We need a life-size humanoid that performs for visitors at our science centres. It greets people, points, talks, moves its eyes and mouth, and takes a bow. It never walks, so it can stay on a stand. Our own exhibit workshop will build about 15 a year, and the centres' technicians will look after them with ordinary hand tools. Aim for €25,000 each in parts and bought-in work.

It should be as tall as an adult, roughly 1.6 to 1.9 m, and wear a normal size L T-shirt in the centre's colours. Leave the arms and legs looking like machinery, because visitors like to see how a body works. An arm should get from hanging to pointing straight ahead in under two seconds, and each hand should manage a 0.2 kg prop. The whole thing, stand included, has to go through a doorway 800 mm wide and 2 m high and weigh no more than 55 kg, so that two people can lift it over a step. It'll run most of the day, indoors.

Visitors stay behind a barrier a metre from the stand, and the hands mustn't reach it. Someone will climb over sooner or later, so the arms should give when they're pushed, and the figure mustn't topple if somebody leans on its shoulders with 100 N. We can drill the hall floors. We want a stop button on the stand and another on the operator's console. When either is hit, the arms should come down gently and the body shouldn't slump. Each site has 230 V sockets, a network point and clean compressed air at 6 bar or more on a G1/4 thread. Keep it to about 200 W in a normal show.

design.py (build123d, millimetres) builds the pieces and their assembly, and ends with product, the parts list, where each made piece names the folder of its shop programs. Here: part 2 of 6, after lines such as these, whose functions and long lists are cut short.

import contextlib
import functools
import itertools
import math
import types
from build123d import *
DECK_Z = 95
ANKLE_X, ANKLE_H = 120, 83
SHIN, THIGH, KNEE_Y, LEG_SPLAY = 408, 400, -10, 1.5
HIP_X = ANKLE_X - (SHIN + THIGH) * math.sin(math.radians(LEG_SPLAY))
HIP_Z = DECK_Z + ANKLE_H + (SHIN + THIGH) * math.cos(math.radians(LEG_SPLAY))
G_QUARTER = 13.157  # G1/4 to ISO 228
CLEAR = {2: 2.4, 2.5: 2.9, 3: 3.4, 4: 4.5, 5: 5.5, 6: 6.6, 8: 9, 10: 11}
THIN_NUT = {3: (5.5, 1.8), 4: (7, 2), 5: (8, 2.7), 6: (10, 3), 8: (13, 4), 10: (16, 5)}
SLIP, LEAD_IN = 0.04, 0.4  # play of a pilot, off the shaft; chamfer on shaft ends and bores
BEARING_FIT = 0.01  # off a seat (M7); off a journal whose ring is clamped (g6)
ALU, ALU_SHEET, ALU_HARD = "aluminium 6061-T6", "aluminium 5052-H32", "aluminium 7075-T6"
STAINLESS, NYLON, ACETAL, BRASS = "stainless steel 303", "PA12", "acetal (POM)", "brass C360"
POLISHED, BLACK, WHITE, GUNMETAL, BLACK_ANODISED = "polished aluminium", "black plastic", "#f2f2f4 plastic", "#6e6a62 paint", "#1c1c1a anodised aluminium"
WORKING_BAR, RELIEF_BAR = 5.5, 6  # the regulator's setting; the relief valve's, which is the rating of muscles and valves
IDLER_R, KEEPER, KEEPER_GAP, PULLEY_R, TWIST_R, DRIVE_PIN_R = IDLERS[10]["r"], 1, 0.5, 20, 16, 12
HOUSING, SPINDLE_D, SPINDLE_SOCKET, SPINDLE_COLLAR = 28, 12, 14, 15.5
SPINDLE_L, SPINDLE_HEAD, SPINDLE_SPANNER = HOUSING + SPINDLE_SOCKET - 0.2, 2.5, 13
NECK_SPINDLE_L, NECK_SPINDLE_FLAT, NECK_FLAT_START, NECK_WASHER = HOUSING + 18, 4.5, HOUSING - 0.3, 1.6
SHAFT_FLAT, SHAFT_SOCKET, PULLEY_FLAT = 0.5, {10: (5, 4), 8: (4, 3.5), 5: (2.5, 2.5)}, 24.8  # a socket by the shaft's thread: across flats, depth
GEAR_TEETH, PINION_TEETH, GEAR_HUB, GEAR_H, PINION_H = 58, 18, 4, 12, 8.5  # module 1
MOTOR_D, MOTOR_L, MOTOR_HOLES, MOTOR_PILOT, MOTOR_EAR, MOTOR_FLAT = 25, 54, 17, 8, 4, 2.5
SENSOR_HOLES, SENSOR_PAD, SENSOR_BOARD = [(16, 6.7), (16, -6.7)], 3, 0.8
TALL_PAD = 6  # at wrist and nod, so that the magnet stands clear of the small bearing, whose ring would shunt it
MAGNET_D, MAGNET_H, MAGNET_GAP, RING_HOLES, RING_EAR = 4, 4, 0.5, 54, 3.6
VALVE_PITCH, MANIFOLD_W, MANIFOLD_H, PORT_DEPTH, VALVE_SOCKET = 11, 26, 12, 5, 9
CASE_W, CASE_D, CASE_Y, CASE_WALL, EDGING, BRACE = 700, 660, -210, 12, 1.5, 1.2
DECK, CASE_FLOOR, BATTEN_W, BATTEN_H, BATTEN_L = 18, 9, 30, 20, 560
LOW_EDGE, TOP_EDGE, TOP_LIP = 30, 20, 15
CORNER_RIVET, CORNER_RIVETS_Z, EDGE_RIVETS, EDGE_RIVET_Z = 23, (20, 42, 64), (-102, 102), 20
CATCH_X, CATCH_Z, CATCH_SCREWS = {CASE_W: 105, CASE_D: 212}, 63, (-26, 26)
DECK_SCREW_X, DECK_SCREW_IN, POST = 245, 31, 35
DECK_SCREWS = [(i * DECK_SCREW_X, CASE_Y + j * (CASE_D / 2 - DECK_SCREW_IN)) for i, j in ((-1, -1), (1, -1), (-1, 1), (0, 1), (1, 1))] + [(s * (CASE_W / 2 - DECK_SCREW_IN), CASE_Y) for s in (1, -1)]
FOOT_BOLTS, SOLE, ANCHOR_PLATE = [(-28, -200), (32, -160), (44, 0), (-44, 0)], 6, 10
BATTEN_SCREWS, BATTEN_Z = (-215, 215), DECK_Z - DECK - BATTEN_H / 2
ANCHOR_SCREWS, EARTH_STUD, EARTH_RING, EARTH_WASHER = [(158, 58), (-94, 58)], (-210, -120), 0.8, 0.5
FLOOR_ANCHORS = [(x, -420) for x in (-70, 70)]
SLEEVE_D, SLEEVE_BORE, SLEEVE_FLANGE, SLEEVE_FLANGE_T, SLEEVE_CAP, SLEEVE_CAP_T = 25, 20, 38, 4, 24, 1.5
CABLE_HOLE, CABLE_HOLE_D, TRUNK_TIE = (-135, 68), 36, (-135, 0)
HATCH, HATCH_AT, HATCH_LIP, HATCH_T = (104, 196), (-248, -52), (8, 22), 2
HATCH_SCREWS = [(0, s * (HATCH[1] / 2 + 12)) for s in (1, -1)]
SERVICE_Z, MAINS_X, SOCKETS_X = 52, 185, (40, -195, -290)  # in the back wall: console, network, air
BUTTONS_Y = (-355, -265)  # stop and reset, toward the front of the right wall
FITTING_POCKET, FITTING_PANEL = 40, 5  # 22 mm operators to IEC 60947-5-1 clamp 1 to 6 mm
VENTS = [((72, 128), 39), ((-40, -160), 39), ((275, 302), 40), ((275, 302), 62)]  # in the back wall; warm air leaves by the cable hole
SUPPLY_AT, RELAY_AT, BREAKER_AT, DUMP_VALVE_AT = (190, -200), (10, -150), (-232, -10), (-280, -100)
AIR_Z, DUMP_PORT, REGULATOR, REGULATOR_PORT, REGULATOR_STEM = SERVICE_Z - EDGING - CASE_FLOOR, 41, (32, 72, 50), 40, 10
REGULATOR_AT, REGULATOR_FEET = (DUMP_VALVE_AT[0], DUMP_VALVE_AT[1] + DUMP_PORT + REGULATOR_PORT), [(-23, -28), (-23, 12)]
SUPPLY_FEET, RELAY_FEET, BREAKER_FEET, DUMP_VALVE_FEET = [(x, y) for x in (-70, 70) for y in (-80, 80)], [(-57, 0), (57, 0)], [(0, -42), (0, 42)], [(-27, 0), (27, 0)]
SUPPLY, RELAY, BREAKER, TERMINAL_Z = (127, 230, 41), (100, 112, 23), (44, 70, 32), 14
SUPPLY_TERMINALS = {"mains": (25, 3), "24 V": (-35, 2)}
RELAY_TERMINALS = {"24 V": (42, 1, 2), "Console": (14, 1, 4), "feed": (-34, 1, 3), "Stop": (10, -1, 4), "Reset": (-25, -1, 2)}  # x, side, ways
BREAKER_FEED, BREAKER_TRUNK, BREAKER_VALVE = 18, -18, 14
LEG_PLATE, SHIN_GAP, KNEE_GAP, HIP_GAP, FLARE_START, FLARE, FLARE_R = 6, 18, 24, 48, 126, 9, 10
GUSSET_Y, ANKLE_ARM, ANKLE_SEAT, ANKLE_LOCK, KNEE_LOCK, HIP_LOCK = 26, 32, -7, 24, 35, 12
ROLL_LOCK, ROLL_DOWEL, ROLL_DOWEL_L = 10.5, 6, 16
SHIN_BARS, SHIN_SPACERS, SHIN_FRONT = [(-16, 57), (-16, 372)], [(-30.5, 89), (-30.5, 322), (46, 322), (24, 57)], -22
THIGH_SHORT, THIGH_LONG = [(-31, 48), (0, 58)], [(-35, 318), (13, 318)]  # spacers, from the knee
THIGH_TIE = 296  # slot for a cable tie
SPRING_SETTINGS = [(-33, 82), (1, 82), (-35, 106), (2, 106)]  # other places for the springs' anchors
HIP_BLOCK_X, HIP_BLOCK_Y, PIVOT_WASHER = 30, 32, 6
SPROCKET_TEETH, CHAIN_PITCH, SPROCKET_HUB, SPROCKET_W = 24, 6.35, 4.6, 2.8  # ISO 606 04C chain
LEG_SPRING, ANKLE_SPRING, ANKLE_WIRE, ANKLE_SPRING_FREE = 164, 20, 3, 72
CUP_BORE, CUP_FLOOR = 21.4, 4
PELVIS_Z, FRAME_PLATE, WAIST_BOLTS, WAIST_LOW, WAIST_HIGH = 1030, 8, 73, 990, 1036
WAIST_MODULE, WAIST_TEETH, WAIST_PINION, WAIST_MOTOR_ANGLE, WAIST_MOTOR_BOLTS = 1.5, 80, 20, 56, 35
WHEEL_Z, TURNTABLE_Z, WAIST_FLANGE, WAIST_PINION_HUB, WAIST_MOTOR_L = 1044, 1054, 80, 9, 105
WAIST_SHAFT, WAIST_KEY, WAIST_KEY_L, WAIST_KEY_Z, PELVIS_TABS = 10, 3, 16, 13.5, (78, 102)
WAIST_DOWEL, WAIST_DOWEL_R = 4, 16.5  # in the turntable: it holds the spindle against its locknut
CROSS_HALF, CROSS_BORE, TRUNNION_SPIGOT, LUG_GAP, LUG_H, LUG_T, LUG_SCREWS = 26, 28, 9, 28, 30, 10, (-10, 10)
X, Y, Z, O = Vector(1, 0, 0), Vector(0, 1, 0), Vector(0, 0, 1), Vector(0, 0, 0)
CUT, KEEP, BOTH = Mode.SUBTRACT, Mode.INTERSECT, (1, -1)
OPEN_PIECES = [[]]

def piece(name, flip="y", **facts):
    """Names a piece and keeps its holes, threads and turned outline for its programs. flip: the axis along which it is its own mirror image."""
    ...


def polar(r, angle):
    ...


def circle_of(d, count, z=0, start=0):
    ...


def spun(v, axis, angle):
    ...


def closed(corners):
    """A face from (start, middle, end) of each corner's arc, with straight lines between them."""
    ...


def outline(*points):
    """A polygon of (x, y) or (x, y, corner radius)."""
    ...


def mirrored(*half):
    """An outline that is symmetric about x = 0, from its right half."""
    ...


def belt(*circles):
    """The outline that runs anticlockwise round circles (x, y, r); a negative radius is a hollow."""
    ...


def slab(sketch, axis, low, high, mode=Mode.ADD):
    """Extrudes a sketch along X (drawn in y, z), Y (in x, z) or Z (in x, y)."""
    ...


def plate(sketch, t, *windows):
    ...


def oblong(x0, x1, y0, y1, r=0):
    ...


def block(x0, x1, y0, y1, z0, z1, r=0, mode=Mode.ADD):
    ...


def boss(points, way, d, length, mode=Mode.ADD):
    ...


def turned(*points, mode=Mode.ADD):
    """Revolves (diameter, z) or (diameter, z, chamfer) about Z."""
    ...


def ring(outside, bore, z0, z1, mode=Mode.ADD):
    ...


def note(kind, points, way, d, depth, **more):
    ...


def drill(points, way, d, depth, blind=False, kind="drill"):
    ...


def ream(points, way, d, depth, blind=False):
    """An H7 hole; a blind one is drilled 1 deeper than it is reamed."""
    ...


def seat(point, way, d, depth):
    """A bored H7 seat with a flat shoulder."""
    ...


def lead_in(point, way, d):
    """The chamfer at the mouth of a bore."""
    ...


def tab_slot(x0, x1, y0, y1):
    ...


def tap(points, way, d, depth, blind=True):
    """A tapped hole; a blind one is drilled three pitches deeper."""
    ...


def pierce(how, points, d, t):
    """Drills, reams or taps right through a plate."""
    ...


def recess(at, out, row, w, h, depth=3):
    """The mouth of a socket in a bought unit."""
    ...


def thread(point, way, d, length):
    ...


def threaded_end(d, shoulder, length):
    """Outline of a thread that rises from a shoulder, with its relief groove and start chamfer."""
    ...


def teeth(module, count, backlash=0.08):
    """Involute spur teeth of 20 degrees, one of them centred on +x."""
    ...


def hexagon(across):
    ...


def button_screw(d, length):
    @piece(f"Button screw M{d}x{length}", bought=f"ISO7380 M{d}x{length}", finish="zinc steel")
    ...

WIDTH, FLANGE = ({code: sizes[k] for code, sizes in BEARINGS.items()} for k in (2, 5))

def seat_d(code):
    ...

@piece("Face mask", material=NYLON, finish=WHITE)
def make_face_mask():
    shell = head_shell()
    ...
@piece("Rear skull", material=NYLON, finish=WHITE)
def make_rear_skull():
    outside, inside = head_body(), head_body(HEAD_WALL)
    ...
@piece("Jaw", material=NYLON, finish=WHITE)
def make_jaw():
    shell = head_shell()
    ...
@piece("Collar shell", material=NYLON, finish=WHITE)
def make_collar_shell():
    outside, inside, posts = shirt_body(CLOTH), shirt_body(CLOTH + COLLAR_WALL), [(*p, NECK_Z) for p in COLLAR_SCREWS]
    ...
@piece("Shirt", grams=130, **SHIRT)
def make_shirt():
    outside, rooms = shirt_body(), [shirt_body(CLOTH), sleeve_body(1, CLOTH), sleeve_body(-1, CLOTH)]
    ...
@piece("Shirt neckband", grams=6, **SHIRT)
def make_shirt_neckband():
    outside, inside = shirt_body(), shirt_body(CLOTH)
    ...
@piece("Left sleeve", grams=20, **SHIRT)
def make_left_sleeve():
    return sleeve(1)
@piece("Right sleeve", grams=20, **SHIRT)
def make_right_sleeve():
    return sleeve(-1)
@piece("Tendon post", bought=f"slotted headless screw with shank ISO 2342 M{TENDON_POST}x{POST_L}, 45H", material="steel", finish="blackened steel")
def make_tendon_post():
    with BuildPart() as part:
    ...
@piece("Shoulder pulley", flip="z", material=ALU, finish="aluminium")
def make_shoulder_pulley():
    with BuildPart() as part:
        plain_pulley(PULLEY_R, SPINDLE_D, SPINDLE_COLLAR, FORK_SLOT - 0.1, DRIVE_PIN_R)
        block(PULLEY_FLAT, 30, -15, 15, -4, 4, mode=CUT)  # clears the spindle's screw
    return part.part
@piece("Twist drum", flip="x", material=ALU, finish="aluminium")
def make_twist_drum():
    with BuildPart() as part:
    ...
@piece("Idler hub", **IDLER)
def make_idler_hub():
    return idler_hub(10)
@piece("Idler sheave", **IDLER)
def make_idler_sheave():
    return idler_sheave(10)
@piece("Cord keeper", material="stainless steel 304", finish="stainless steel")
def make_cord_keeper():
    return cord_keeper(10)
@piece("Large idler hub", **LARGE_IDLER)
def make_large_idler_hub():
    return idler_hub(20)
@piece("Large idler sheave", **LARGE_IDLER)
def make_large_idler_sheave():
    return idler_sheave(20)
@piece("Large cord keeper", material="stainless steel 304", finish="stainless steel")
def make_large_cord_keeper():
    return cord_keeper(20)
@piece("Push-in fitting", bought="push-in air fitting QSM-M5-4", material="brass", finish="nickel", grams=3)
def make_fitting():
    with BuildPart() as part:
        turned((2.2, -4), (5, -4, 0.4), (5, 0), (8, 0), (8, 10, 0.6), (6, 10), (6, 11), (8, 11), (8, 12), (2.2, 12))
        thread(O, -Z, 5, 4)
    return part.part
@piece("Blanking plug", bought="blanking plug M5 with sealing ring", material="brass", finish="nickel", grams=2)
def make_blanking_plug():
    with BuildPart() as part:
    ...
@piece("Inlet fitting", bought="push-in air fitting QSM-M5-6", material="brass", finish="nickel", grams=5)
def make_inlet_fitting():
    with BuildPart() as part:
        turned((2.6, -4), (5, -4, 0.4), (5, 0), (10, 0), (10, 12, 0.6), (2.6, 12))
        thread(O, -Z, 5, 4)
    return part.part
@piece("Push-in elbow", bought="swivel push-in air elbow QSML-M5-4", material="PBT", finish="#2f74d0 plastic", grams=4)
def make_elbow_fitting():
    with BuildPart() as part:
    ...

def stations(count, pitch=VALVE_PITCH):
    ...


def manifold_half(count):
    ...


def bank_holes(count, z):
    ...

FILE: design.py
def manifold(outlets):
    """A bar along x with a supply gallery from end to end. Each valve takes air from it, and feeds a port in the side named; 0 is an inlet."""
    half = manifold_half(len(outlets))
    with BuildPart() as part:
        block(-half, half, -MANIFOLD_W / 2, MANIFOLD_W / 2, 0, MANIFOLD_H)
        for end in BOTH:
            drill([(end * half, 0, MANIFOLD_H / 2)], -end * X, 4.2, half + 0.2, blind=True)
            tap([(end * half, 0, MANIFOLD_H / 2)], -end * X, 5, PORT_DEPTH)
        for x, side in zip(stations(len(outlets)), outlets):
            if side:
                drill([(x, 0, MANIFOLD_H), (x, side * 6.3, MANIFOLD_H)], -Z, 2, MANIFOLD_H / 2, blind=True)
            else:
                drill([(x, MANIFOLD_W / 2, MANIFOLD_H / 2)], -Y, 3.5, MANIFOLD_W / 2, blind=True)
            tap([(x, (side or 1) * MANIFOLD_W / 2, MANIFOLD_H / 2)], -(side or 1) * Y, 5, PORT_DEPTH)
        drill(bank_holes(len(outlets), MANIFOLD_H), -Z, CLEAR[3], MANIFOLD_H)
    return part.part


@functools.cache
def valve_bank(count):
    @piece(f"Valve bank {count // 2 * 2} way", flip="x", bought=f"bank of {count // 2 * 2} proportional fill and exhaust valves with seals and exhaust throttles, 6 bar, 24 V {count} W, RS-485",
           material="PBT", finish="dark grey plastic", grams=12 * count)
    def make_valve_bank():
        half = manifold_half(count)
        with BuildPart() as part:
            block(-half, half, -12, 12, 0, 4, 2)
            block(8 - half, half - 8, -10, 10, 4, 11.5)
            for x in filter(None, stations(count)):
                block(x - 4.8, x + 4.8, -12, 12, 4, 12, 1)
            for end in BOTH:
                recess((end * (half - 7.5), 0, VALVE_SOCKET), end * X, Y, 6.4, 4.4)  # JST GH
            drill(bank_holes(count, 4), -Z, CLEAR[3], 4)
        return part.part
    return make_valve_bank


# ---------------------------------------------------------------- Encoders, spindles and servo gearing
def sensor_outline():
    return outline((-6, -9.7, 3), (19, -9.7, 1.5), (19, -3.2, 1), (15.5, -3.2, 1), (15.5, 3.2, 1), (19, 3.2, 1), (19, 9.7, 1.5), (-6, 9.7, 3))


@piece("Encoder board", material="FR4", finish="black plastic")
def make_encoder_board():
    with BuildPart() as part:
        slab(sensor_outline(), Z, 0, SENSOR_BOARD)
        drill([(*p, 0) for p in SENSOR_HOLES], Z, 2.2, SENSOR_BOARD)
    return part.part


def encoder_pad(high):
    with BuildPart() as part:
        block(10.5, 19, -9.7, 9.7, 0, high, 1)
        boss([O], Z, 27.5, high, CUT)
        boss([(*p, 0) for p in SENSOR_HOLES], Z, CLEAR[2], high, CUT)
    return part.part


@piece("Encoder pad", material=NYLON, finish=BLACK)
def make_encoder_pad():
    return encoder_pad(SENSOR_PAD)


@piece("Tall encoder pad", material=NYLON, finish=BLACK)
def make_tall_encoder_pad():
    return encoder_pad(TALL_PAD)


@piece("Encoder magnet", bought=f"diametrically magnetised sensor magnet {MAGNET_D}x{MAGNET_H}, NdFeB N52", material="NdFeB", finish="nickel", grams=0.4)
def make_magnet():
    """Beside its bearing it gives 37 mT at the sensor's die, 2.4 off, and 31 at 2.6; the AS5600 takes 30 to 90."""
    with BuildPart() as part:
        turned((0, 0), (MAGNET_D, 0, 0.15), (MAGNET_D, MAGNET_H, 0.15), (0, MAGNET_H))
    return part.part


def sensor_holes(at, z, x):
    plane = Plane(at, x, z)
    return [plane.from_local_coords((*p, 0)) for p in SENSOR_HOLES]


RING_ENCODER = dict(bought="through-shaft absolute Hall encoder, 12 bit, programmable span, bore 25, 3.3 V")


@piece("Ring encoder stator", material="PBT", finish=BLACK, grams=12, **RING_ENCODER)
def make_ring_stator():
    with BuildPart() as part:
        slab(belt((RING_HOLES / 2, 0, 4), (-RING_HOLES / 2, 0, 4)), Z, 0, RING_EAR)
        boss([O], Z, 43, 7)
        block(-4, 4, -24, 24, 0, 7)
        boss([O], Z, 33, 7, CUT)
        for side in BOTH:
            recess((0, side * 24, 3.5), side * Y, X, 4.2, 3)  # JST SH
        drill(circle_of(RING_HOLES, 2), Z, CLEAR[3], RING_EAR)
    return part.part


@piece("Ring encoder rotor", material="steel", finish="steel", grams=18, **RING_ENCODER)
def make_ring_rotor():
    with BuildPart() as part:
        turned((25.04, 0), (28.6, 0), (28.6, 0.6), (32.8, 0.6), (32.8, 8), (25.04, 8))
    return part.part


def magnet_head(d, z0):
    """Outline of a shaft's head, from z0 to z = 0, with the pocket for the encoder's magnet."""
    return [(0, z0 + MAGNET_H), (MAGNET_D + 0.1, z0 + MAGNET_H), (MAGNET_D + 0.1, z0), (d, z0, 0.3), (d, 0)]


def head_height(half, cheek, pad=SENSOR_PAD):
    """Of a shaft's head that bears at half from the joint's middle, and runs just under the encoder on a cheek whose face is at cheek."""
    return cheek + pad - MAGNET_GAP - half


def pivot_shaft(d, head_d, half, cheek, nut, clocking, pad=SENSOR_PAD):
    """A key in its socket holds it against its nut. Its flat lies between the journals."""
    grip, (screw, _, places), (across, depth) = 2 * half, clocking, SHAFT_SOCKET[nut]
    top = grip + THIN_NUT[nut][1] + 2
    with BuildPart() as part:
        turned(*magnet_head(head_d, -head_height(half, cheek, pad)), (d - BEARING_FIT, 0), (d - BEARING_FIT, grip - 2.5, 0.2), *threaded_end(nut, grip - 2.5, top - grip + 2.5), (0, top))
        block(d / 2 - SHAFT_FLAT, d, -d / 2, d / 2, half + places[0] - 0.75 * screw, half + places[1] + 0.75 * screw, mode=CUT)
        drill([(0, 0, top)], -Z, across, depth + 0.5, blind=True)
        slab(hexagon(across), Z, top - depth, top, CUT)
    return part.part


def spindle_blank(length):
    """A spanner on its head holds it against its screw; the encoder goes on afterwards."""
    turned(*magnet_head(SPINDLE_COLLAR, -SPINDLE_HEAD), (SPINDLE_D - BEARING_FIT, 0), (SPINDLE_D - BEARING_FIT, length, LEAD_IN), (0, length))
    tap([(0, 0, length)], -Z, 6, 12.5)
    for side in BOTH:
        block(*sorted((side * SPINDLE_SPANNER / 2, side * SPINDLE_COLLAR)), -8, 8, -SPINDLE_HEAD, 0, mode=CUT)


@piece("Spindle", material=STAINLESS, finish="stainless steel")
def make_spindle():
    """Of the twist, in whose link it is bonded for good."""
    with BuildPart() as part:
        spindle_blank(SPINDLE_L)
    return part.part


def flatted_spindle(length):
    """Its end is a D, so that neck, head or forearm goes back on at the encoder's zero."""
    with BuildPart() as part:
        spindle_blank(length)
        block(-6, 6, NECK_SPINDLE_FLAT, 7, NECK_FLAT_START, length, mode=CUT)
    return part.part


@piece("Neck spindle", material=STAINLESS, finish="stainless steel")
def make_neck_spindle():
    return flatted_spindle(NECK_SPINDLE_L)


@piece("Head spindle", flip="x", material=STAINLESS, finish="stainless steel")
def make_head_spindle():
    return flatted_spindle(SPINDLE_L)


def d_bore(d, flat):
    """A D with its flat toward +y."""
    half = math.sqrt(d * d / 4 - flat * flat)
    return closed([(Vector(-half, flat), Vector(0, -d / 2), Vector(half, flat))])


def neck_bore():
    return d_bore(SPINDLE_D + SLIP, NECK_SPINDLE_FLAT + SLIP / 2)


@piece("Neck washer", bought=f"large washer ISO 7093 M6, 6.4x18x{NECK_WASHER}", material="steel", finish="zinc steel")
def make_neck_washer():
    with BuildPart() as part:
        ring(18, 6.4, 0, NECK_WASHER)
    return part.part


def clamp_sleeve(outside, bore, length):
    """Carries a screw's pull from ring to ring, so that it passes through no balls and no plastic."""
    with BuildPart() as part:
        turned((bore, 0, 0.2), (outside, 0, 0.2), (outside, length, 0.2), (bore, length, 0.2))
    return part.part


@piece("Spindle spacer", material=STAINLESS, finish="stainless steel")
def make_spindle_spacer():
    return clamp_sleeve(SPINDLE_COLLAR, SPINDLE_D + SLIP, HOUSING - 2 * WIDTH["6901"])


@piece("Gear bush", material=STAINLESS, finish="stainless steel")
def make_gear_bush():
    return clamp_sleeve(SPINDLE_COLLAR, SPINDLE_D + SLIP, GEAR_H)


def spindle_seats(face, out):
    """Seats of a spindle's two bearings, in a housing that ends at face."""
    face = Vector(face)
    drill([face], -out, 20, HOUSING)
    for mouth, way in ((face, -out), (face - out * HOUSING, out)):
        seat(mouth, way, seat_d("6901"), WIDTH["6901"])
        lead_in(mouth, way, seat_d("6901"))


def motor_holes(at, out, across):
    drill([at], -out, MOTOR_PILOT + 0.1, MOTOR_EAR)
    drill([Vector(at) + across * (s * MOTOR_HOLES / 2) for s in BOTH], -out, CLEAR[3], MOTOR_EAR)


def servo_gear():
    with BuildPart() as part:
        turned((SPINDLE_COLLAR + 0.1, GEAR_HUB, 0.3), (GEAR_TEETH + 2, GEAR_HUB), (GEAR_TEETH + 2, GEAR_H), (SPINDLE_COLLAR + 0.1, GEAR_H, 0.3))
        slab(teeth(1, GEAR_TEETH), Z, 0, GEAR_H, KEEP)
        drill(circle_of(2 * DRIVE_PIN_R, 2, GEAR_H), -Z, 4.1, GEAR_H - GEAR_HUB)
    return part.part


@piece("Servo gear", material=ACETAL, finish="#e8e4d4 plastic")
def make_servo_gear():
    return servo_gear()


@piece("Neck gear", folder="servo_gear", material=ACETAL, finish=BLACK)
def make_neck_gear():
    return servo_gear()


def pinion_bore():
    """A D that fits the flat of the motor's shaft."""
    return d_bore(6 + SLIP, MOTOR_FLAT + SLIP / 2)


@piece("Servo pinion", material=BRASS, finish="brass")
def make_servo_pinion():
    with BuildPart() as part:
        turned((2 * MOTOR_FLAT, 0, 0.8), (PINION_TEETH + 2, 0), (PINION_TEETH + 2, PINION_H), (2 * MOTOR_FLAT, PINION_H, 0.8))
        slab(teeth(1, PINION_TEETH), Z, 0, PINION_H, KEEP)
        slab(pinion_bore(), Z, 0, PINION_H, CUT)
    return part.part


GEARMOTOR = dict(bought="DC servo gear motor 25 mm, 24 V 10 W, planetary gearbox 53:1, 1 N m", material="steel")


@piece("Gear motor", finish="black paint", grams=125, **GEARMOTOR)
def make_gear_motor():
    with BuildPart() as part:
        turned((0, -MOTOR_L), (MOTOR_D - 1, -MOTOR_L, 1), (MOTOR_D - 1, -24), (MOTOR_D, -24), (MOTOR_D, 0, 0.5), (MOTOR_PILOT, 0), (MOTOR_PILOT, 2.5, 0.3), (6.06, 2.5), (6.06, -10), (0, -10))
        tap(circle_of(MOTOR_HOLES, 2), -Z, 3, 5)
    return part.part


@piece("Gear motor shaft", finish="steel", grams=5, **GEARMOTOR)
def make_gear_motor_shaft():
    with BuildPart() as part:
        turned((0, -9.9), (6, -9.9), (6, 15.5, 0.4), (0, 15.5))
        block(-3, 3, MOTOR_FLAT, 4, 4, 16, mode=CUT)
    return part.part


# ---------------------------------------------------------------- Platform
def allowance(angle, radius, t):
    return math.radians(abs(angle)) * (radius + bend_k(radius, t) * t)


def bend_k(radius, t):
    return 0.38 if radius <= t else 0.43


def folded(flat, t, bends):
    """Folds a flat blank on lines across x. Each bend is (where it starts, angle, inside radius)."""
    OPEN_PIECES[-1].append({"kind": "folded", "flat": flat, "t": t, "bends": bends})
    strip = lambda x0, x1: [Solid.extrude(f, Z * t) for f in (flat & oblong(x0, x1, -999, 999)).faces()]
    place, x, solids = Location(), -999, []
    for start, angle, radius in bends:
        leg, hinge = strip(x, start), Vector(start, 0, t + radius if angle > 0 else -radius)
        ends = [f for s in leg for f in s.faces() if abs(f.center().X - start) < 1e-6]
        solids += [place * s for s in leg + [Solid.revolve(f, abs(angle), Axis(hinge, -Y * angle)) for f in ends]]
        x = start + allowance(angle, radius, t)
        place = place * Pos(hinge) * Rot(0, -angle, 0) * Pos(-hinge) * Pos(start - x, 0, 0)
    for solid in solids + [place * s for s in strip(x, 999)]:
        add(solid)


def foot_bolts():
    return [(s * (ANKLE_X + x), y) for s in BOTH for x, y in FOOT_BOLTS]


def case_wall(length, inset, fittings=()):
    """Drawn as seen from outside. Behind each 22 mm fitting, a pocket thins it to a panel."""
    plate(oblong(inset - length / 2, length / 2 - inset, EDGING, DECK_Z - EDGING), CASE_WALL)
    pierce(drill, [(s * (length / 2 - CORNER_RIVET), z) for s in BOTH for z in CORNER_RIVETS_Z] + [(x, EDGE_RIVET_Z) for x in EDGE_RIVETS], 4.3, CASE_WALL)
    pierce(drill, [(s * CATCH_X[length] + x, CATCH_Z) for s in BOTH for x in CATCH_SCREWS], 2.4, CASE_WALL)
    for x in fittings:
        boss([(x, SERVICE_Z, -CASE_WALL / 2)], Z, 22.4, CASE_WALL, CUT)
        boss([(x, SERVICE_Z, -CASE_WALL / 2)], Z, FITTING_POCKET, CASE_WALL - FITTING_PANEL, CUT)


LAMINATE = dict(material="plywood", finish="#7a7064 paint")


@piece("Case front", **LAMINATE)
def make_case_front():
    with BuildPart() as part:
        case_wall(CASE_W, EDGING + 1)
        pierce(drill, [(x, BATTEN_Z) for x in BATTEN_SCREWS], 4.3, CASE_WALL)
    return part.part


@piece("Case back", **LAMINATE)
def make_case_back():
    with BuildPart() as part:
        case_wall(CASE_W, EDGING + 1, [-x for x in SOCKETS_X])
        for (x0, x1), z in VENTS:
            slab(belt((-x0, z, 4.5), (-x1, z, 4.5)), Z, -CASE_WALL, CASE_WALL, CUT)
        slab(oblong(-MAINS_X - 24, 24 - MAINS_X, SERVICE_Z - 14, SERVICE_Z + 14, 4.5), Z, -CASE_WALL, CASE_WALL, CUT)
        pierce(drill, [(s * 33 - MAINS_X, SERVICE_Z) for s in BOTH], 2.4, CASE_WALL)
    return part.part


@piece("Case side", **LAMINATE)
def make_case_side():
    with BuildPart() as part:
        case_wall(CASE_D, EDGING + CASE_WALL)
    return part.part


@piece("Case stop side", **LAMINATE)
def make_case_stop_side():
    with BuildPart() as part:
        case_wall(CASE_D, EDGING + CASE_WALL, [CASE_Y - y for y in BUTTONS_Y])
    return part.part


def case_panel(inset):
    return oblong(inset - CASE_W / 2, CASE_W / 2 - inset, CASE_Y - CASE_D / 2 + inset, CASE_Y + CASE_D / 2 - inset)


def floor_screws():
    return [[(at[0] + x, at[1] + y) for x, y in feet] for at, feet in ((SUPPLY_AT, SUPPLY_FEET), (RELAY_AT, RELAY_FEET), (BREAKER_AT, BREAKER_FEET), (DUMP_VALVE_AT, DUMP_VALVE_FEET), (REGULATOR_AT, REGULATOR_FEET))]


@piece("Case floor", material="plywood", finish="black paint")
def make_case_floor():
    with BuildPart() as part:
        plate(case_panel(EDGING + CASE_WALL), CASE_FLOOR)
        pierce(drill, sum(floor_screws(), []), 5.5, CASE_FLOOR)
        boss([(*p, -CASE_FLOOR) for p in FLOOR_ANCHORS], Z, SLEEVE_D + 1, 2 * CASE_FLOOR, CUT)
    return part.part


def hatch_outline(lip=(0, 0), play=0):
    half_x, half_y = (size / 2 + more + play for size, more in zip(HATCH, lip))
    return oblong(-half_x, half_x, -half_y, half_y, 10 + play)


@piece("Deck", material="plywood", finish="#1c1c1a paint")
def make_deck():
    with BuildPart() as part:
        plate(case_panel(TOP_LIP + 0.5), DECK)
        pierce(drill, foot_bolts(), CLEAR[8], DECK)
        pierce(drill, DECK_SCREWS, 4.5, DECK)
        pierce(drill, ANCHOR_SCREWS, CLEAR[5], DECK)
        boss([(*CABLE_HOLE, -DECK)], Z, CABLE_HOLE_D, 2 * DECK, CUT)
        boss([(*p, -DECK) for p in FLOOR_ANCHORS], Z, SLEEVE_D + 0.2, 2 * DECK, CUT)
        boss([(*p, DECK / 2) for p in FLOOR_ANCHORS], -Z, SLEEVE_FLANGE + 0.5, SLEEVE_FLANGE_T, CUT)
        slab(Pos(HATCH_AT) * hatch_outline(), Z, -DECK, DECK, CUT)
        slab(Pos(HATCH_AT) * hatch_outline(HATCH_LIP, 0.5), Z, DECK / 2 - HATCH_T, DECK, CUT)
        pierce(drill, around(HATCH_AT, HATCH_SCREWS), 5.5, DECK)
    return part.part


@piece("Anchor sleeve", material=ALU, finish=BLACK_ANODISED)
def make_anchor_sleeve():
    """Stands on the ground, with its flange flush in the deck. The anchor's screw bears on its bottom, and so crushes no wood."""
    neck, step, bottom = DECK_Z - SLEEVE_FLANGE_T, DECK_Z - SLEEVE_CAP_T, DECK_Z - 22
    with BuildPart() as part:
        turned((CLEAR[10], 0), (SLEEVE_D, 0, 1), (SLEEVE_D, neck), (SLEEVE_FLANGE, neck), (SLEEVE_FLANGE, DECK_Z, LEAD_IN), (SLEEVE_CAP + 0.4, DECK_Z), (SLEEVE_CAP + 0.4, step),
               (SLEEVE_BORE, step, LEAD_IN), (SLEEVE_BORE, bottom), (CLEAR[10], bottom))
    return part.part


@piece("Anchor cap", bought=f"ribbed blanking cap for a {SLEEVE_BORE} mm hole", material="LDPE", finish="#1c1c1a plastic")
def make_anchor_cap():
    with BuildPart() as part:
        turned((SLEEVE_BORE - 3, -6), (SLEEVE_BORE, -6, 0.6), (SLEEVE_BORE, 0), (SLEEVE_CAP, 0), (SLEEVE_CAP, SLEEVE_CAP_T, 0.3), (0, SLEEVE_CAP_T), (0, 0), (SLEEVE_BORE - 3, 0))
        block(SLEEVE_BORE / 2 + 0.5, SLEEVE_CAP, -2.5, 2.5, 0, SLEEVE_CAP_T, mode=CUT)  # to prise it out by
    return part.part


@piece("Hatch", material=ALU_SHEET, finish="#1c1c1a paint")
def make_hatch():
    with BuildPart() as part:
        plate(hatch_outline(HATCH_LIP), HATCH_T)
        pierce(drill, HATCH_SCREWS, CLEAR[4], HATCH_T)
    return part.part


@piece("Anchor plate", material=ALU, finish="aluminium")
def make_anchor_plate():
    with BuildPart() as part:
        x, y = EARTH_STUD
        tongue = [(-185, y + 10, 5), (x - 10, y + 10, 8), (x - 10, y - 10, 8), (-185, y - 10, 5)]
        plate(outline((-185, -220, 15), (185, -220, 15), (185, 68, 15), (-108, 68, 10), (-108, 26, 15), (-185, 26, 15), *tongue), ANCHOR_PLATE, oblong(-50, 50, -170, 20, 20))
        pierce(tap, foot_bolts(), 8, ANCHOR_PLATE)
        pierce(tap, ANCHOR_SCREWS, 5, ANCHOR_PLATE)
        pierce(tap, [EARTH_STUD], 4, ANCHOR_PLATE)
    return part.part


@piece("Batten", material="pine", finish="pine")
def make_batten():
    with BuildPart() as part:
        plate(oblong(-BATTEN_L / 2, BATTEN_L / 2, -BATTEN_W / 2, BATTEN_W / 2), BATTEN_H)
        pierce(drill, [(x, DECK_SCREW_IN - EDGING - CASE_WALL - BATTEN_W / 2) for x in stations(3, DECK_SCREW_X)], 2.8, BATTEN_H)
        drill([(x, -BATTEN_W / 2, 0) for x in BATTEN_SCREWS], Y, 2.4, 16, blind=True)
    return part.part


@piece("Deck post", material="pine", finish="pine")
def make_deck_post():
    high = DECK_Z - DECK - EDGING - CASE_FLOOR
    with BuildPart() as part:
        block(-POST / 2, POST / 2, -POST / 2, POST / 2, 0, high)
        drill([(0, 0, high)], -Z, 2.8, 18, blind=True)
    return part.part


def edging(length, flat, high, rivets=()):
    """A mitred angle along x, with its legs toward +y and +z."""
    half = length / 2 - 0.6
    with BuildPart() as part:
        slab(outline((0, 0), (flat, 0), (flat, EDGING), (EDGING, EDGING), (EDGING, high), (0, high)), X, -half, half)
        slab(mirrored((half, 0), (half - flat, flat)), Z, 0, high, KEEP)
        if rivets:
            drill([(x, 0, EDGE_RIVET_Z) for x in (*rivets, CORNER_RIVET - length / 2, length / 2 - CORNER_RIVET)], Y, 4.1, EDGING)
    return part.part


EXTRUSION = dict(material="aluminium 6063-T6", finish="aluminium")


@piece("Low edging long", **EXTRUSION)
def make_low_edging_long():
    return edging(CASE_W, LOW_EDGE, LOW_EDGE, EDGE_RIVETS)


@piece("Low edging short", **EXTRUSION)
def make_low_edging_short():
    return edging(CASE_D, LOW_EDGE, LOW_EDGE, EDGE_RIVETS)


@piece("Top edging long", **EXTRUSION)
def make_top_edging_long():
    return edging(CASE_W, TOP_LIP, TOP_EDGE)


@piece("Top edging short", **EXTRUSION)
def make_top_edging_short():
    return edging(CASE_D, TOP_LIP, TOP_EDGE)


def corner_piece(half, t, shift, heights):
    """Bent square about y. half: one leg's outline, measured from the case's corner; shift: from there to the start of the bend."""
    along = lambda d: d - shift + allowance(90, t, t) / 2
    flat = mirrored(*[(along(d), *rest) for d, *rest in half])
    flat = Face(flat.outer_wire(), [Wire.make_circle(2.1, Plane((s * along(CORNER_RIVET), z, 0))) for s in BOTH for z in heights])
    with BuildPart() as part:
        folded(flat, t, [(-allowance(90, t, t) / 2, 90, t)])
    return part.part


@piece("Corner angle", material=ALU_SHEET, finish="aluminium")
def make_corner_angle():
    return corner_piece([(LOW_EDGE, LOW_EDGE + 0.4), (LOW_EDGE, DECK_Z - TOP_EDGE - 0.4)], EDGING, 2 * EDGING, CORNER_RIVETS_Z[1:])


@piece("Corner brace", material="galvanised steel DX51D", finish="zinc steel")
def make_corner_brace():
    return corner_piece([(46, 0.5, 4), (46, 26, 10), (34, 34, 6), (34, 68, 6), (42, 76, 6), (42, DECK_Z - 0.5, 6)], BRACE, BRACE, CORNER_RIVETS_Z)


@piece("Latch catch", bought="flight-case butterfly latch, catch half", material="steel", finish="zinc steel", grams=45)
def make_latch_catch():
    top = DECK_Z - TOP_EDGE - CATCH_Z - 0.3
    with BuildPart() as part:
        block(-35, 35, -13, top, 0, 2, 5)
        slab(mirrored((35, 5), (35, 26, 3), (22, 26, 2), (22, 8, 3)), Z, EDGING + 0.1, 3)
        block(-17, 17, -3, 6, 2, 6, 2)
        block(-14, 14, -4, 1, 2, 4.5, mode=CUT)
        drill([(x, 0, 0) for x in CATCH_SCREWS], Z, 4, 2)
    return part.part


@functools.cache
def rivet(d, grip):
    @piece(f"Rivet {d}x{grip}", bought=f"RIVET {d}x{grip}", finish="aluminium")
    def make_rivet():
        with BuildPart() as part:
            turned((0, 0.5 * d), (1.75 * d, 0.5 * d, 0.38 * d), (1.75 * d, 0), (d, 0), (d, -grip), (1.5 * d, -grip), (1.5 * d, -grip - 0.4 * d, 0.2 * d), (0, -grip - 0.4 * d))
        return part.part
    return make_rivet


@piece("Tee nut", bought="pronged tee nut M4x8 for wood", material="steel", finish="zinc steel")
def make_tee_nut():
    with BuildPart() as part:
        turned((0, -1), (15, -1), (15, 0), (5.54, 0), (5.54, 8, 0.3), (0, 8))
        tap([(0, 0, 8)], -Z, 4, 9, blind=False)
    return part.part


def footed_box(w, d, h, feet):
    block(-w / 2, w / 2, -d / 2, d / 2, 0, h, 2)
    for x, y in feet:
        block(x - 8, x + 8, y - 8, y + 8, 0, 3, 2)
    drill([(x, y, 0) for x, y in feet], Z, CLEAR[4], 3)


@piece("Power supply", bought="enclosed power supply 100-250 V AC to 24 V DC 21 A 500 W", material="aluminium", finish="aluminium", grams=1300)
def make_power_supply():
    with BuildPart() as part:
        footed_box(*SUPPLY, SUPPLY_FEET)
        for x in stations(8):
            block(x - 2, x + 2, -90, 70, 29, 30, mode=CUT)
        for x, count in SUPPLY_TERMINALS.values():
            boss([(x + step, SUPPLY[1] / 2, TERMINAL_Z) for step in stations(count, 9)], -Y, 3.4, 3, CUT)
    return part.part


@piece("Safety relay", bought="safety relay 24 V with two two-channel stop inputs and manual reset, contacts 20 A DC", material="PA6", finish="yellow plastic", grams=210)
def make_safety_relay():
    with BuildPart() as part:
        footed_box(*RELAY, RELAY_FEET)
        for x, side, count in RELAY_TERMINALS.values():
            boss([(x + step, side * RELAY[1] / 2, TERMINAL_Z) for step in stations(count, 5)], -side * Y, 3.4, 3, CUT)
    return part.part


@piece("Circuit breaker", bought="electronic circuit breaker (fuse block) 24 V 40 A, four channels set to 12, 5, 4 and 1 A, with plug-in outputs", material="PA6", finish="grey plastic", grams=110)
def make_circuit_breaker():
    with BuildPart() as part:
        footed_box(*BREAKER, BREAKER_FEET)
        boss([(0, y, BREAKER[2]) for y in stations(4, 14)], Z, 7, 2)
        boss([(BREAKER[0] / 2, BREAKER_FEED + y, TERMINAL_Z) for y in stations(3, 7)], -X, 3.4, 3, CUT)
        boss([(BREAKER_VALVE + x, -BREAKER[1] / 2, TERMINAL_Z) for x in stations(2, 5)], Y, 3.4, 3, CUT)
        recess((BREAKER[0] / 2, BREAKER_TRUNK, TERMINAL_Z), X, Y, 25.6, 8.6, 8)  # pluggable terminal, 5.08 pitch
    return part.part


@piece("Dump valve", bought="soft-start and dump valve 3/2 with 10 um filter and 6 mm push-in ports, 24 V 2 W", material="aluminium", finish="aluminium", grams=220)
def make_dump_valve():
    with BuildPart() as part:
        footed_box(40, 70, 44, DUMP_VALVE_FEET)
        boss([(0, -DUMP_PORT, AIR_Z)], Y, 12, 2 * DUMP_PORT)
        boss([(0, -DUMP_PORT, AIR_Z)], Y, 4, 2 * DUMP_PORT, CUT)
        boss([(0, DUMP_PORT, AIR_Z)], -Y, 6, REGULATOR_STEM, CUT)
    return part.part


@piece("Pressure regulator", material="aluminium", finish="aluminium", grams=210,
       bought=f"lockable relieving air pressure regulator, inlet to 12 bar, set to {WORKING_BAR} bar, with gauge 0-10 bar and {RELIEF_BAR} bar safety relief valve, 6 mm push-in inlet and stem outlet")
def make_pressure_regulator():
    """Its stem plugs into the dump valve. Knob, gauge and relief valve look up through the hatch."""
    top = REGULATOR[2]
    with BuildPart() as part:
        footed_box(*REGULATOR, REGULATOR_FEET)
        boss([(0, -REGULATOR_PORT, AIR_Z)], Y, 12, 2 * REGULATOR_PORT)
        boss([(0, -REGULATOR_PORT, AIR_Z)], -Y, 6, REGULATOR_STEM)
        boss([(0, REGULATOR_PORT, AIR_Z)], -Y, 4, 2 * REGULATOR_PORT + REGULATOR_STEM, CUT)
        boss([(0, 23, top)], Z, 22, 22)  # knob
        boss([(0, -5, top)], Z, 27, 14)  # gauge
        boss([(0, -5, top + 13)], Z, 24, 1, CUT)
        slab(Pos(0, -28) * hexagon(12), Z, top, top + 20)  # relief valve
    return part.part


@piece("Mains inlet", bought="IEC 60320 C14 inlet with switch and 6.3 A fuse, 250 V", material="PA6", finish=BLACK, grams=35)
def make_mains_inlet():
    with BuildPart() as part:
        block(-39, 39, -17, 17, 0, 2, 3)
        block(-23.5, 23.5, -13.5, 13.5, -28, 0, 5)
        block(-20, 4, -8, 8, -16, 2, 2, CUT)
        block(9, 20, -7, 7, 2, 4, 1)
        drill([(s * 33, 0, 0) for s in BOTH], Z, 4, 2)
    return part.part


def panel_part(front, depth, bore=0):
    """A unit for a 22 mm panel hole, held by a nut behind the wall."""
    with BuildPart() as part:
        turned((bore, -depth), (20, -depth), (20, -13), (22, -13), (22, 0), (28, 0), (28, 3), *front)
        thread(O, -Z, 22, 13)
    return part.part


@piece("Earth screw", bought="ISO7380 M4x8", finish="brass")
def make_earth_screw():
    with BuildPart() as part:
        add(button_screw(4, 8)())
    return part.part


@piece("Earth lock washer", bought="serrated lock washer DIN 6798 A 4.3", material="spring steel", finish="zinc steel")
def make_earth_lock_washer():
    with BuildPart() as part:
        ring(8, 4.3, 0, EARTH_WASHER)
    return part.part


@piece("Panel nut", bought="panel nut M22x1.5", material="brass", finish="nickel")
def make_panel_nut():
    with BuildPart() as part:
        slab(hexagon(27), Z, 0, 5)
        tap([O], Z, 22, 5, blind=False)
    return part.part


@piece("Stop button", bought="latching emergency stop button 22 mm, two NC contacts", material="PA6", finish="red plastic", grams=45)
def make_stop_button():
    return panel_part([(18, 3), (18, 12), (40, 12), (40, 22, 4), (0, 22)], 46)


@piece("Reset button", bought="push button 22 mm, one NO contact", material="PA6", finish="blue plastic", grams=25)
def make_reset_button():
    return panel_part([(20, 3), (20, 7, 1), (0, 7)], 46)


@piece("Console socket", bought="M12 panel socket for a 22 mm hole, four pins, with screw terminals", material="brass", finish="nickel", grams=35)
def make_console_socket():
    return panel_part([(12, 3), (12, -9), (0, -9)], 30)

@piece("Network socket", bought="RJ45 panel coupler 22 mm", material="PA6", finish=BLACK, grams=20)
def make_network_socket():
    return panel_part([(16, 3), (16, -12), (0, -12)], 36)


@piece("Air inlet", bought="bulkhead air coupling G1/4 to 6 mm push-in", material="brass", finish="nickel", grams=90)
def make_air_inlet():
    note("tap", [(0, 0, 3)], -Z, G_QUARTER, 12)
    return panel_part([(G_QUARTER, 3), (G_QUARTER, -9), (4, -9)], 30, 4)


# ---------------------------------------------------------------- Feet and legs
BRIGHT = dict(material=ALU, finish="#b8b2a6 polished aluminium")


@piece("Sole", flip="z", **BRIGHT)
def make_sole():
    with BuildPart() as part:
        plate(outline((-50, -250, 38), (44, -222, 60), (62, -160, 90), (40, -62, 30), (59, -40, 10), (59, 14, 14), (42, 46, 14), (-42, 46, 14), (-59, 14, 14), (-59, -40, 10), (-38, -62, 30), (-53, -160, 90)), SOLE)
        pierce(drill, FOOT_BOLTS, CLEAR[8], SOLE)
    return part.part


def roll_lock(x, z, side=1):
    """Where the dowel lies under a roll pivot of the splayed leg on that side."""
    down, out = polar(ROLL_LOCK, LEG_SPLAY)
    return x + side * out, z - down


@piece("Roll dowel", bought=f"pull dowel ISO 8735 {ROLL_DOWEL}x{ROLL_DOWEL_L}, tapped M4", material="steel", finish="steel")
def make_roll_dowel():
    with BuildPart() as part:
        turned((0, -ROLL_DOWEL_L), (ROLL_DOWEL, -ROLL_DOWEL_L, 0.6), (ROLL_DOWEL, 0, 0.3), (0, 0))
        tap([O], -Z, 4, 6)
    return part.part


@piece("Foot gusset", flip="z", **BRIGHT)
def make_foot_gusset():
    with BuildPart() as part:
        plate(belt((0, ANKLE_H, 17), (-96, 68, -76), (-37, SOLE + 2, 2), (37, SOLE + 2, 2), (96, 68, -76)), LEG_PLATE)
        pierce(drill, [(0, ANKLE_H)], 8.2, LEG_PLATE)
        pierce(ream, [roll_lock(0, ANKLE_H)], ROLL_DOWEL + 0.02, LEG_PLATE)
    return part.part


@piece("Foot rib", flip="z", **BRIGHT)
def make_foot_rib():
    heel = -GUSSET_Y - LEG_PLATE
    with BuildPart() as part:
        plate(outline((heel, SOLE), (heel, 68), (-56, 68, 20), (-128, 44, 150), (-202, 28, 14), (-216, SOLE)), LEG_PLATE)
    return part.part


def pivot_washer():
    with BuildPart() as part:
        turned((8.5, 0), (28, 0), (28, PIVOT_WASHER, 1.5), (8.5, PIVOT_WASHER))
    return part.part


@piece("Pivot washer", **BRIGHT)
def make_pivot_washer():
    return pivot_washer()


@piece("Ankle washer", material=BRASS, finish="brass")
def make_ankle_washer():
    return pivot_washer()


def leg_block(half_x, half_y, low, high):
    slab(oblong(-half_y, half_y, low, high, 4), X, -half_x, half_x)
    for side in BOTH:
        tap([(0, side * half_y, 0)], -side * Y, 8, 15)
        ream([(0, side * half_y, -ROLL_LOCK)], -side * Y, ROLL_DOWEL - 0.02, ROLL_DOWEL_L - LEG_PLATE + 1, blind=True)


@piece("Ankle block", **BRIGHT)
def make_ankle_block():
    with BuildPart() as part:
        leg_block(SHIN_GAP, GUSSET_Y, -16, ANKLE_LOCK + 8)
        tap([(SHIN_GAP, 0, 0)], -X, 8, 2 * SHIN_GAP, blind=False)  # in one pass, with a DIN 376 tap: both pivot bolts run almost to the middle
        for side in BOTH:
            tap([(side * SHIN_GAP, 0, ANKLE_LOCK)], -side * X, 5, 11)
    return part.part


@piece("Ankle arm", **BRIGHT)
def make_ankle_arm():
    with BuildPart() as part:
        slab(outline((-13, ANKLE_SEAT - 2, 1), (13, ANKLE_SEAT - 2, 1), (13, 15, 10), (-13, 15, 10)), X, 0, ANKLE_ARM)
        drill([(ANKLE_ARM, 0, 0)], -X, 8.2, ANKLE_ARM)
        seat((FOOT_BOLTS[2][0] - KNEE_GAP, 0, ANKLE_SEAT - 2), Z, CUP_BORE + 0.1, 2)
    return part.part


@piece("Spring cup", material=ALU, finish=BLACK_ANODISED)
def make_spring_cup():
    with BuildPart() as part:
        turned((8.5, 0), (CUP_BORE, 0, LEAD_IN), (CUP_BORE, 2.2), (25, 2.2), (25, 14, LEAD_IN), (CUP_BORE, 14, LEAD_IN), (CUP_BORE, CUP_FLOOR), (8.5, CUP_FLOOR))
    return part.part


def ankle_spring_length(side):
    return round(ANKLE_H + ANKLE_SEAT - SOLE - 2 * CUP_FLOOR + (side * FOOT_BOLTS[2][0] - 10) * math.tan(math.radians(LEG_SPLAY)), 2)


def ankle_spring(side):
    with BuildPart() as part:
        ring(ANKLE_SPRING, ANKLE_SPRING - 2 * ANKLE_WIRE, 0, ankle_spring_length(side))
    return part.part


@piece("Outer ankle spring", material="stainless steel 304", finish="stainless steel")
def make_outer_ankle_spring():
    return ankle_spring(1)


@piece("Inner ankle spring", material="stainless steel 304", finish="stainless steel")
def make_inner_ankle_spring():
    return ankle_spring(-1)


@piece("Shin plate", **BRIGHT)
def make_shin_plate():
    with BuildPart() as part:
        lug = lambda z: [(-26, z + 16, 8), (-38, z + 6, 6), (-38, z - 6, 6), (-26, z - 16, 8)]
        plate(outline((-24, -22, 20), (24, -22, 20), (24, 22, 8), (42, 34, 10), (32, 90, 120), (58, 190, 300), (68, 270, 200), (52, 360, 60), (16, 392, 30), (10, 436, 20), (KNEE_Y, 458, 10), (-34, 428, 20), (-32, 380, 60),
                      *lug(SHIN_SPACERS[1][1]), *lug(SHIN_SPACERS[0][1])), LEG_PLATE, belt((26, 264, 13), (17, 192, 9)), belt((15, 156, 8), (7, 108, 6)))
        pierce(drill, [(0, 0), (KNEE_Y, SHIN)], 8.2, LEG_PLATE)
        pierce(drill, [*SHIN_BARS, *SHIN_SPACERS, (0, ANKLE_LOCK)], CLEAR[5], LEG_PLATE)
        pierce(tap, [(KNEE_Y, SHIN + KNEE_LOCK)], 5, LEG_PLATE)
    return part.part


@piece("Shin guard", material=ALU, finish="#8d867a polished aluminium")
def make_shin_guard():
    with BuildPart() as part:
        plate(mirrored((13, 36, 4), (13, 100, 50), (17.6, 300, 50), (17.6, 386, 4)), 3, belt((0, 289, 11), (0, 210, 8)), belt((0, 181, 7.5), (0, 125, 5.5)))
        pierce(drill, [(0, z) for _, z in SHIN_BARS], CLEAR[4], 3)
    return part.part


@piece("Shin bar", **BRIGHT)
def make_shin_bar():
    with BuildPart() as part:
        block(-SHIN_GAP, SHIN_GAP, -6, 6, -6, 6)
        for side in BOTH:
            tap([(side * SHIN_GAP, 0, 0)], -side * X, 5, 11)
        tap([(0, -6, 0)], Y, 4, 12, blind=False)
    return part.part


def spacer(d, length, screw, depth=11):
    with BuildPart() as part:
        turned((0, 0), (d, 0, LEAD_IN), (d, length, LEAD_IN), (0, length))
        tap([O], Z, screw, depth)
        tap([(0, 0, length)], -Z, screw, depth)
    return part.part


@piece("Shin spacer", **BRIGHT)
def make_shin_spacer():
    return spacer(10, 2 * SHIN_GAP, 5)


@piece("Knee spacer", **BRIGHT)
def make_knee_spacer():
    return spacer(10, 2 * KNEE_GAP, 5)


@piece("Thigh spacer", **BRIGHT)
def make_thigh_spacer():
    return spacer(10, 2 * HIP_GAP, 5)


@piece("Knee spool", **BRIGHT)
def make_knee_spool():
    wide = 2 * SHIN_GAP
    with BuildPart() as part:
        turned((0, 0), (18, 0, LEAD_IN), (18, wide - 12, 1.5), (30, wide - 12), (44, wide - 7, 2), (44, wide, LEAD_IN), (0, wide))
        tap([(0, 0, wide)], -Z, 8, SHIN_GAP, blind=False)
        tap([O], Z, 8, SHIN_GAP, blind=False)
    return part.part


def thigh_plate(side):
    """Lies along x from the knee, and is cranked outward to the hip. side: which way y runs."""
    a, curve = math.radians(FLARE), 2 * FLARE_R + LEG_PLATE
    slope, bend = (HIP_GAP - KNEE_GAP - curve * (1 - math.cos(a))) / math.sin(a), allowance(FLARE, FLARE_R, LEG_PLATE)
    gain = 2 * bend + slope * (1 - math.cos(a)) - curve * math.sin(a)
    flat = lambda y, z, *r: (z + gain * (z > 285), -side * y, *r)
    edge = outline(*[flat(*p) for p in ((KNEE_Y - 26, -26, 25), (KNEE_Y + 26, -26, 25), (KNEE_Y + 26, 116, 4), (9, 116, 2), (10, 222, 80), (22, 264, 40), (22, 292, 60), (29, THIGH + 28, 26),
                                        (-25, THIGH + 28, 26), (-47, 312, 80), (-45, 110, 80))])
    holes = [(p, 8.2) for p in ((KNEE_Y, 0), (0, THIGH))] + [(p, CLEAR[5]) for p in (*THIGH_SHORT, *THIGH_LONG, *SPRING_SETTINGS, (KNEE_Y, KNEE_LOCK))] + [((0, THIGH - HIP_LOCK), 5.2), ((-11, THIGH_TIE), 14)]
    slots = belt(flat(-31, 146, 5.5), flat(-29, 226, 5.5)), belt(flat(13, THIGH_TIE - 3, 3), flat(13, THIGH_TIE + 3, 3))
    blank = Face(edge.outer_wire(), [*[slot.outer_wire() for slot in slots], *[Wire.make_circle(d / 2, Plane((*flat(*p), 0))) for p, d in holes]])
    with BuildPart() as part:
        folded(blank, LEG_PLATE, [(FLARE_START, FLARE, FLARE_R), (FLARE_START + bend + slope, -FLARE, FLARE_R)])
    return part.part


@piece("Thigh plate left", material=ALU_SHEET, finish=BRIGHT["finish"])
def make_thigh_plate_left():
    return thigh_plate(1)


@piece("Thigh plate right", material=ALU_SHEET, finish=BRIGHT["finish"])
def make_thigh_plate_right():
    return thigh_plate(-1)


@piece("Hip block", material=ALU, finish=BLACK_ANODISED)
def make_hip_block():
    with BuildPart() as part:
        leg_block(HIP_BLOCK_X, HIP_BLOCK_Y, -20, 16)
        for side in BOTH:
            tap([(side * HIP_BLOCK_X, 0, 0)], -side * X, 8, 18)
        ream([(-HIP_BLOCK_X, 0, -HIP_LOCK)], X, 4.98, 8, blind=True)
    return part.part


@piece("Hip spacer", **BRIGHT)
def make_hip_spacer():
    with BuildPart() as part:
        turned((8.5, 0), (38, 0, LEAD_IN), (38, HIP_GAP - HIP_BLOCK_X, LEAD_IN), (8.5, HIP_GAP - HIP_BLOCK_X))
        drill([(HIP_LOCK, 0, 0)], Z, 5.1, HIP_GAP - HIP_BLOCK_X)
    return part.part


@piece("Sprocket cover", material=ALU, finish="#3c3a36 anodised aluminium")
def make_sprocket_cover():
    high = HIP_GAP - HIP_BLOCK_X - SPROCKET_HUB - SPROCKET_W
    with BuildPart() as part:
        turned((8.5, 0), (30, 0), (30, 2.5), (54, 2.5, LEAD_IN), (54, 7, 1.5), (26, 7), (24, high), (8.5, high))
    return part.part


@piece("Hip cap", material=ALU, finish=POLISHED)
def make_hip_cap():
    with BuildPart() as part:
        turned((8.5, 0), (54, 0, LEAD_IN), (54, 9, 2), (28, 9), (28, 16, 1.5), (8.5, 16))
    return part.part


SPROCKET_D = CHAIN_PITCH / math.sin(math.pi / SPROCKET_TEETH)


@piece("Sprocket", bought="sprocket 04C, 24 teeth, pilot bore", material="steel", finish="blackened steel")
def make_sprocket():
    with BuildPart() as part:
        turned((8.2, 0), (30, 0), (30, SPROCKET_HUB), (SPROCKET_D + 1, SPROCKET_HUB), (SPROCKET_D + 1, SPROCKET_HUB + SPROCKET_W), (8.2, SPROCKET_HUB + SPROCKET_W))
        boss(circle_of(SPROCKET_D, SPROCKET_TEETH, SPROCKET_HUB), Z, 3.4, SPROCKET_W, CUT)
    return part.part


@piece("Leg chain", bought="roller chain 04C, 150 links", material="steel", finish="blackened steel")
def make_leg_chain():
    span, r, half = math.hypot(THIGH, KNEE_Y), SPROCKET_D / 2, SPROCKET_TEETH // 2
    links = round(span / CHAIN_PITCH)
    one_way = [(Vector(r, span * k / links), X) for k in range(links)] + [(Vector(0, span) + spun(X, Z, 180 * k / half) * r, spun(X, Z, 180 * k / half)) for k in range(half)]
    pins = one_way + [(Vector(0, span) - p, -n) for p, n in one_way]
    edge = lambda s: Wire.make_polygon([q for (p, n), (p2, n2) in zip(pins, pins[1:] + pins[:1]) for q in (p + n * (3 * s), (p + p2) / 2 + (n + n2) * s)])
    side = Face(edge(1), [edge(-1)])
    with BuildPart() as part:
        slab(side, Z, -3, -1.55)
        boss([p - Z * 1.55 for p, _ in pins], Z, 3.3, 3.1)
        slab(side, Z, 1.55, 3)
    return part.part


@piece("Leg spring", bought="extension spring 16 x 2.5 with an eye and a hook, free length 140, fitted 164", material="spring steel", finish="zinc steel")
def make_leg_spring():
    with BuildPart() as part:
        turned((11, 8), *[(14.4 + 1.6 * (k % 2), 8 + (LEG_SPRING - 16) * k / 74) for k in range(75)], (11, LEG_SPRING - 8))
        for z, way, across, inward in ((0, X, Y, 1), (LEG_SPRING, Y, X, -1)):
            with Locations(Plane((0, 0, z), z_dir=way)):
                Torus(6.3, 1.25)
            boss([Z * (z + inward * 8.1) - across * 6.8], across, 2.4, 13.6)
        block(3, 9, -3, 3, LEG_SPRING - 2.5, LEG_SPRING + 2.5, mode=CUT)
    return part.part


def strut_length(k):
    return math.dist(THIGH_SHORT[k], THIGH_LONG[k]) - LEG_SPRING - 7.5


def leg_strut(k):
    with BuildPart() as part:
        plate(belt((0, 0, 10), (22, -15, -11), (strut_length(k) - 16, -14, -10), (strut_length(k), 0, 6.5), (strut_length(k) - 16, 14, -10), (22, 15, -11)), 4)
        pierce(drill, [(0, 0)], 10.2, 4)
        pierce(drill, [(strut_length(k), 0)], 5.8, 4)
    return part.part


@piece("Front strut", material="stainless steel 304", finish="stainless steel")
def make_front_strut():
    return leg_strut(0)


@piece("Rear strut", material="stainless steel 304", finish="stainless steel")
def make_rear_strut():
    return leg_strut(1)


# ---------------------------------------------------------------- Pelvis and waist
WAIST_MOTOR_AT = polar(WAIST_MODULE * (WAIST_TEETH + WAIST_PINION) / 2, WAIST_MOTOR_ANGLE)
GUARD_SCREWS = [polar(28, angle) for angle in (-30, 150)]
LUG_AT, TRUNNION_STACK = LUG_GAP + LUG_T / 2, (LUG_GAP - FLANGE["F6900"] + WIDTH["F6900"], LUG_GAP + LUG_T)


def waist_motor_bolts(z=0):
    return [(WAIST_MOTOR_AT[0] + x, WAIST_MOTOR_AT[1] + y, z) for x, y, _ in circle_of(WAIST_MOTOR_BOLTS, 4, 0, 45)]


@piece("Pelvis cheek", material=ALU, finish="aluminium")
def make_pelvis_cheek():
    top = PELVIS_Z - FRAME_PLATE - HIP_Z
    with BuildPart() as part:
        plate(mirrored((14, -26, 6), (28, 16, 8), (HIP_X - 28, 16, 8), (HIP_X - 20, -20, 17), (HIP_X + 20, -20, 17), (HIP_X + 20, top)), LEG_PLATE, belt((0, 2, 10), (0, -8, 8)))
        for side in BOTH:
            plate(oblong(*sorted(side * x for x in PELVIS_TABS), top, top + FRAME_PLATE - 1), LEG_PLATE)
        pierce(drill, [(s * HIP_X, 0) for s in BOTH], 8.2, LEG_PLATE)
        pierce(ream, [roll_lock(s * HIP_X, 0, s) for s in BOTH], ROLL_DOWEL + 0.02, LEG_PLATE)
    return part.part


@piece("Pelvis top", material=ALU, finish="aluminium")
def make_pelvis_top():
    with BuildPart() as part:
        plate(outline((-122, -46, 10), (122, -46, 10), (122, 46, 10), (76, 46, 8), (68, 88, 20), (16, 88, 20), (0, 46, 20), (-122, 46, 10)), FRAME_PLATE,
              *[tab_slot(*sorted(i * x for x in PELVIS_TABS), *sorted((j * HIP_BLOCK_Y, j * (HIP_BLOCK_Y + LEG_PLATE)))) for i in BOTH for j in BOTH])
        pierce(drill, [(0, 0)], 62.2, FRAME_PLATE)
        pierce(tap, circle_of(WAIST_BOLTS, 4, 0, 45), 5, FRAME_PLATE)
        pierce(drill, [WAIST_MOTOR_AT], 22.2, FRAME_PLATE)
        pierce(drill, waist_motor_bolts(), CLEAR[4], FRAME_PLATE)
        pierce(tap, around(WAIST_MOTOR_AT, GUARD_SCREWS), 3, FRAME_PLATE)
    return part.part


@piece("Pinion guard", material=NYLON, finish=BLACK)
def make_pinion_guard():
    """Stands round the pinion and fills both nips, 2 mm off the teeth."""
    high, tip, ears = TURNTABLE_Z - PELVIS_Z - 1, WAIST_MODULE * (WAIST_PINION + 2), [(*p, 0) for p in GUARD_SCREWS]
    with BuildPart() as part:
        boss([O], Z, 48, high)
        boss(ears, Z, 12, 4)
        boss([O], Z, 44, 4, CUT)
        boss([O], Z, tip + 4, high, CUT)
        boss([-Vector(WAIST_MOTOR_AT)], Z, WAIST_MODULE * (WAIST_TEETH + 2) + 4, high, CUT)
        boss(ears, Z, CLEAR[3], 4, CUT)
    return part.part


@piece("Waist housing", material=ALU, finish="aluminium")
def make_waist_housing():
    high, flange, bore = WAIST_HIGH - WAIST_LOW, PELVIS_Z - WAIST_LOW, seat_d("6005")
    with BuildPart() as part:
        turned((bore, 0, LEAD_IN), (62, 0, LEAD_IN), (62, flange), (84, flange, LEAD_IN), (84, high, LEAD_IN), (bore, high, LEAD_IN), (bore, high - 12), (42, high - 12), (42, 12), (bore, 12))
        drill(circle_of(WAIST_BOLTS, 4, high, 45), -Z, CLEAR[5], high - flange)
        tap(circle_of(RING_HOLES, 2, 0, 90), Z, 3, 6)
    return part.part


@piece("Waist spindle", material=STAINLESS, finish="stainless steel")
def make_waist_spindle():
    grip = TURNTABLE_Z + FRAME_PLATE - WAIST_LOW + 8
    with BuildPart() as part:
        turned((19, -3, 1), (36, -3, LEAD_IN), (36, 0), (25 - BEARING_FIT, 0), (25 - BEARING_FIT, grip - 3), *threaded_end(25, grip - 3, 12), (19, grip + 9, 1))
        slab(belt((0, WAIST_DOWEL_R - 0.2, WAIST_DOWEL / 2 + SLIP), (0, 22, WAIST_DOWEL / 2 + SLIP)), Z, -3, 0, CUT)
    return part.part


@piece("Waist spacer", material=STAINLESS, finish="stainless steel")
def make_waist_spacer():
    return clamp_sleeve(31, 25.1, WAIST_HIGH - WAIST_LOW - 2 * WIDTH["6005"])


LOCKNUT = dict(bought="locknut KM5, M25x1.5", material="steel", finish="steel")


def locknut():
    with BuildPart() as part:
        turned((0, 0), (32, 0), (38, 2), (38, 7), (0, 7))
        tap([O], Z, 25, 7, blind=False)
        boss(circle_of(39, 4), Z, 5, 7, CUT)
    return part.part


@piece("Waist locknut", **LOCKNUT)
def make_waist_locknut():
    return locknut()


@piece("Waist wheel", material=ALU_HARD, finish="aluminium")
def make_waist_wheel():
    rim, top, tip = WHEEL_Z - WAIST_HIGH, TURNTABLE_Z - WAIST_HIGH, WAIST_MODULE * (WAIST_TEETH + 2)
    with BuildPart() as part:
        turned((25.04, 0, LEAD_IN), (31.8, 0), (31.8, rim), (tip, rim), (tip, top), (25.04, top, LEAD_IN))
        slab(teeth(WAIST_MODULE, WAIST_TEETH), Z, 0, top, KEEP)
        drill(circle_of(WAIST_FLANGE, 6, top), -Z, CLEAR[6], top - rim)
        drill([(s * LUG_AT, y, top) for s in BOTH for y in LUG_SCREWS], -Z, CLEAR[5], top - rim)
    return part.part
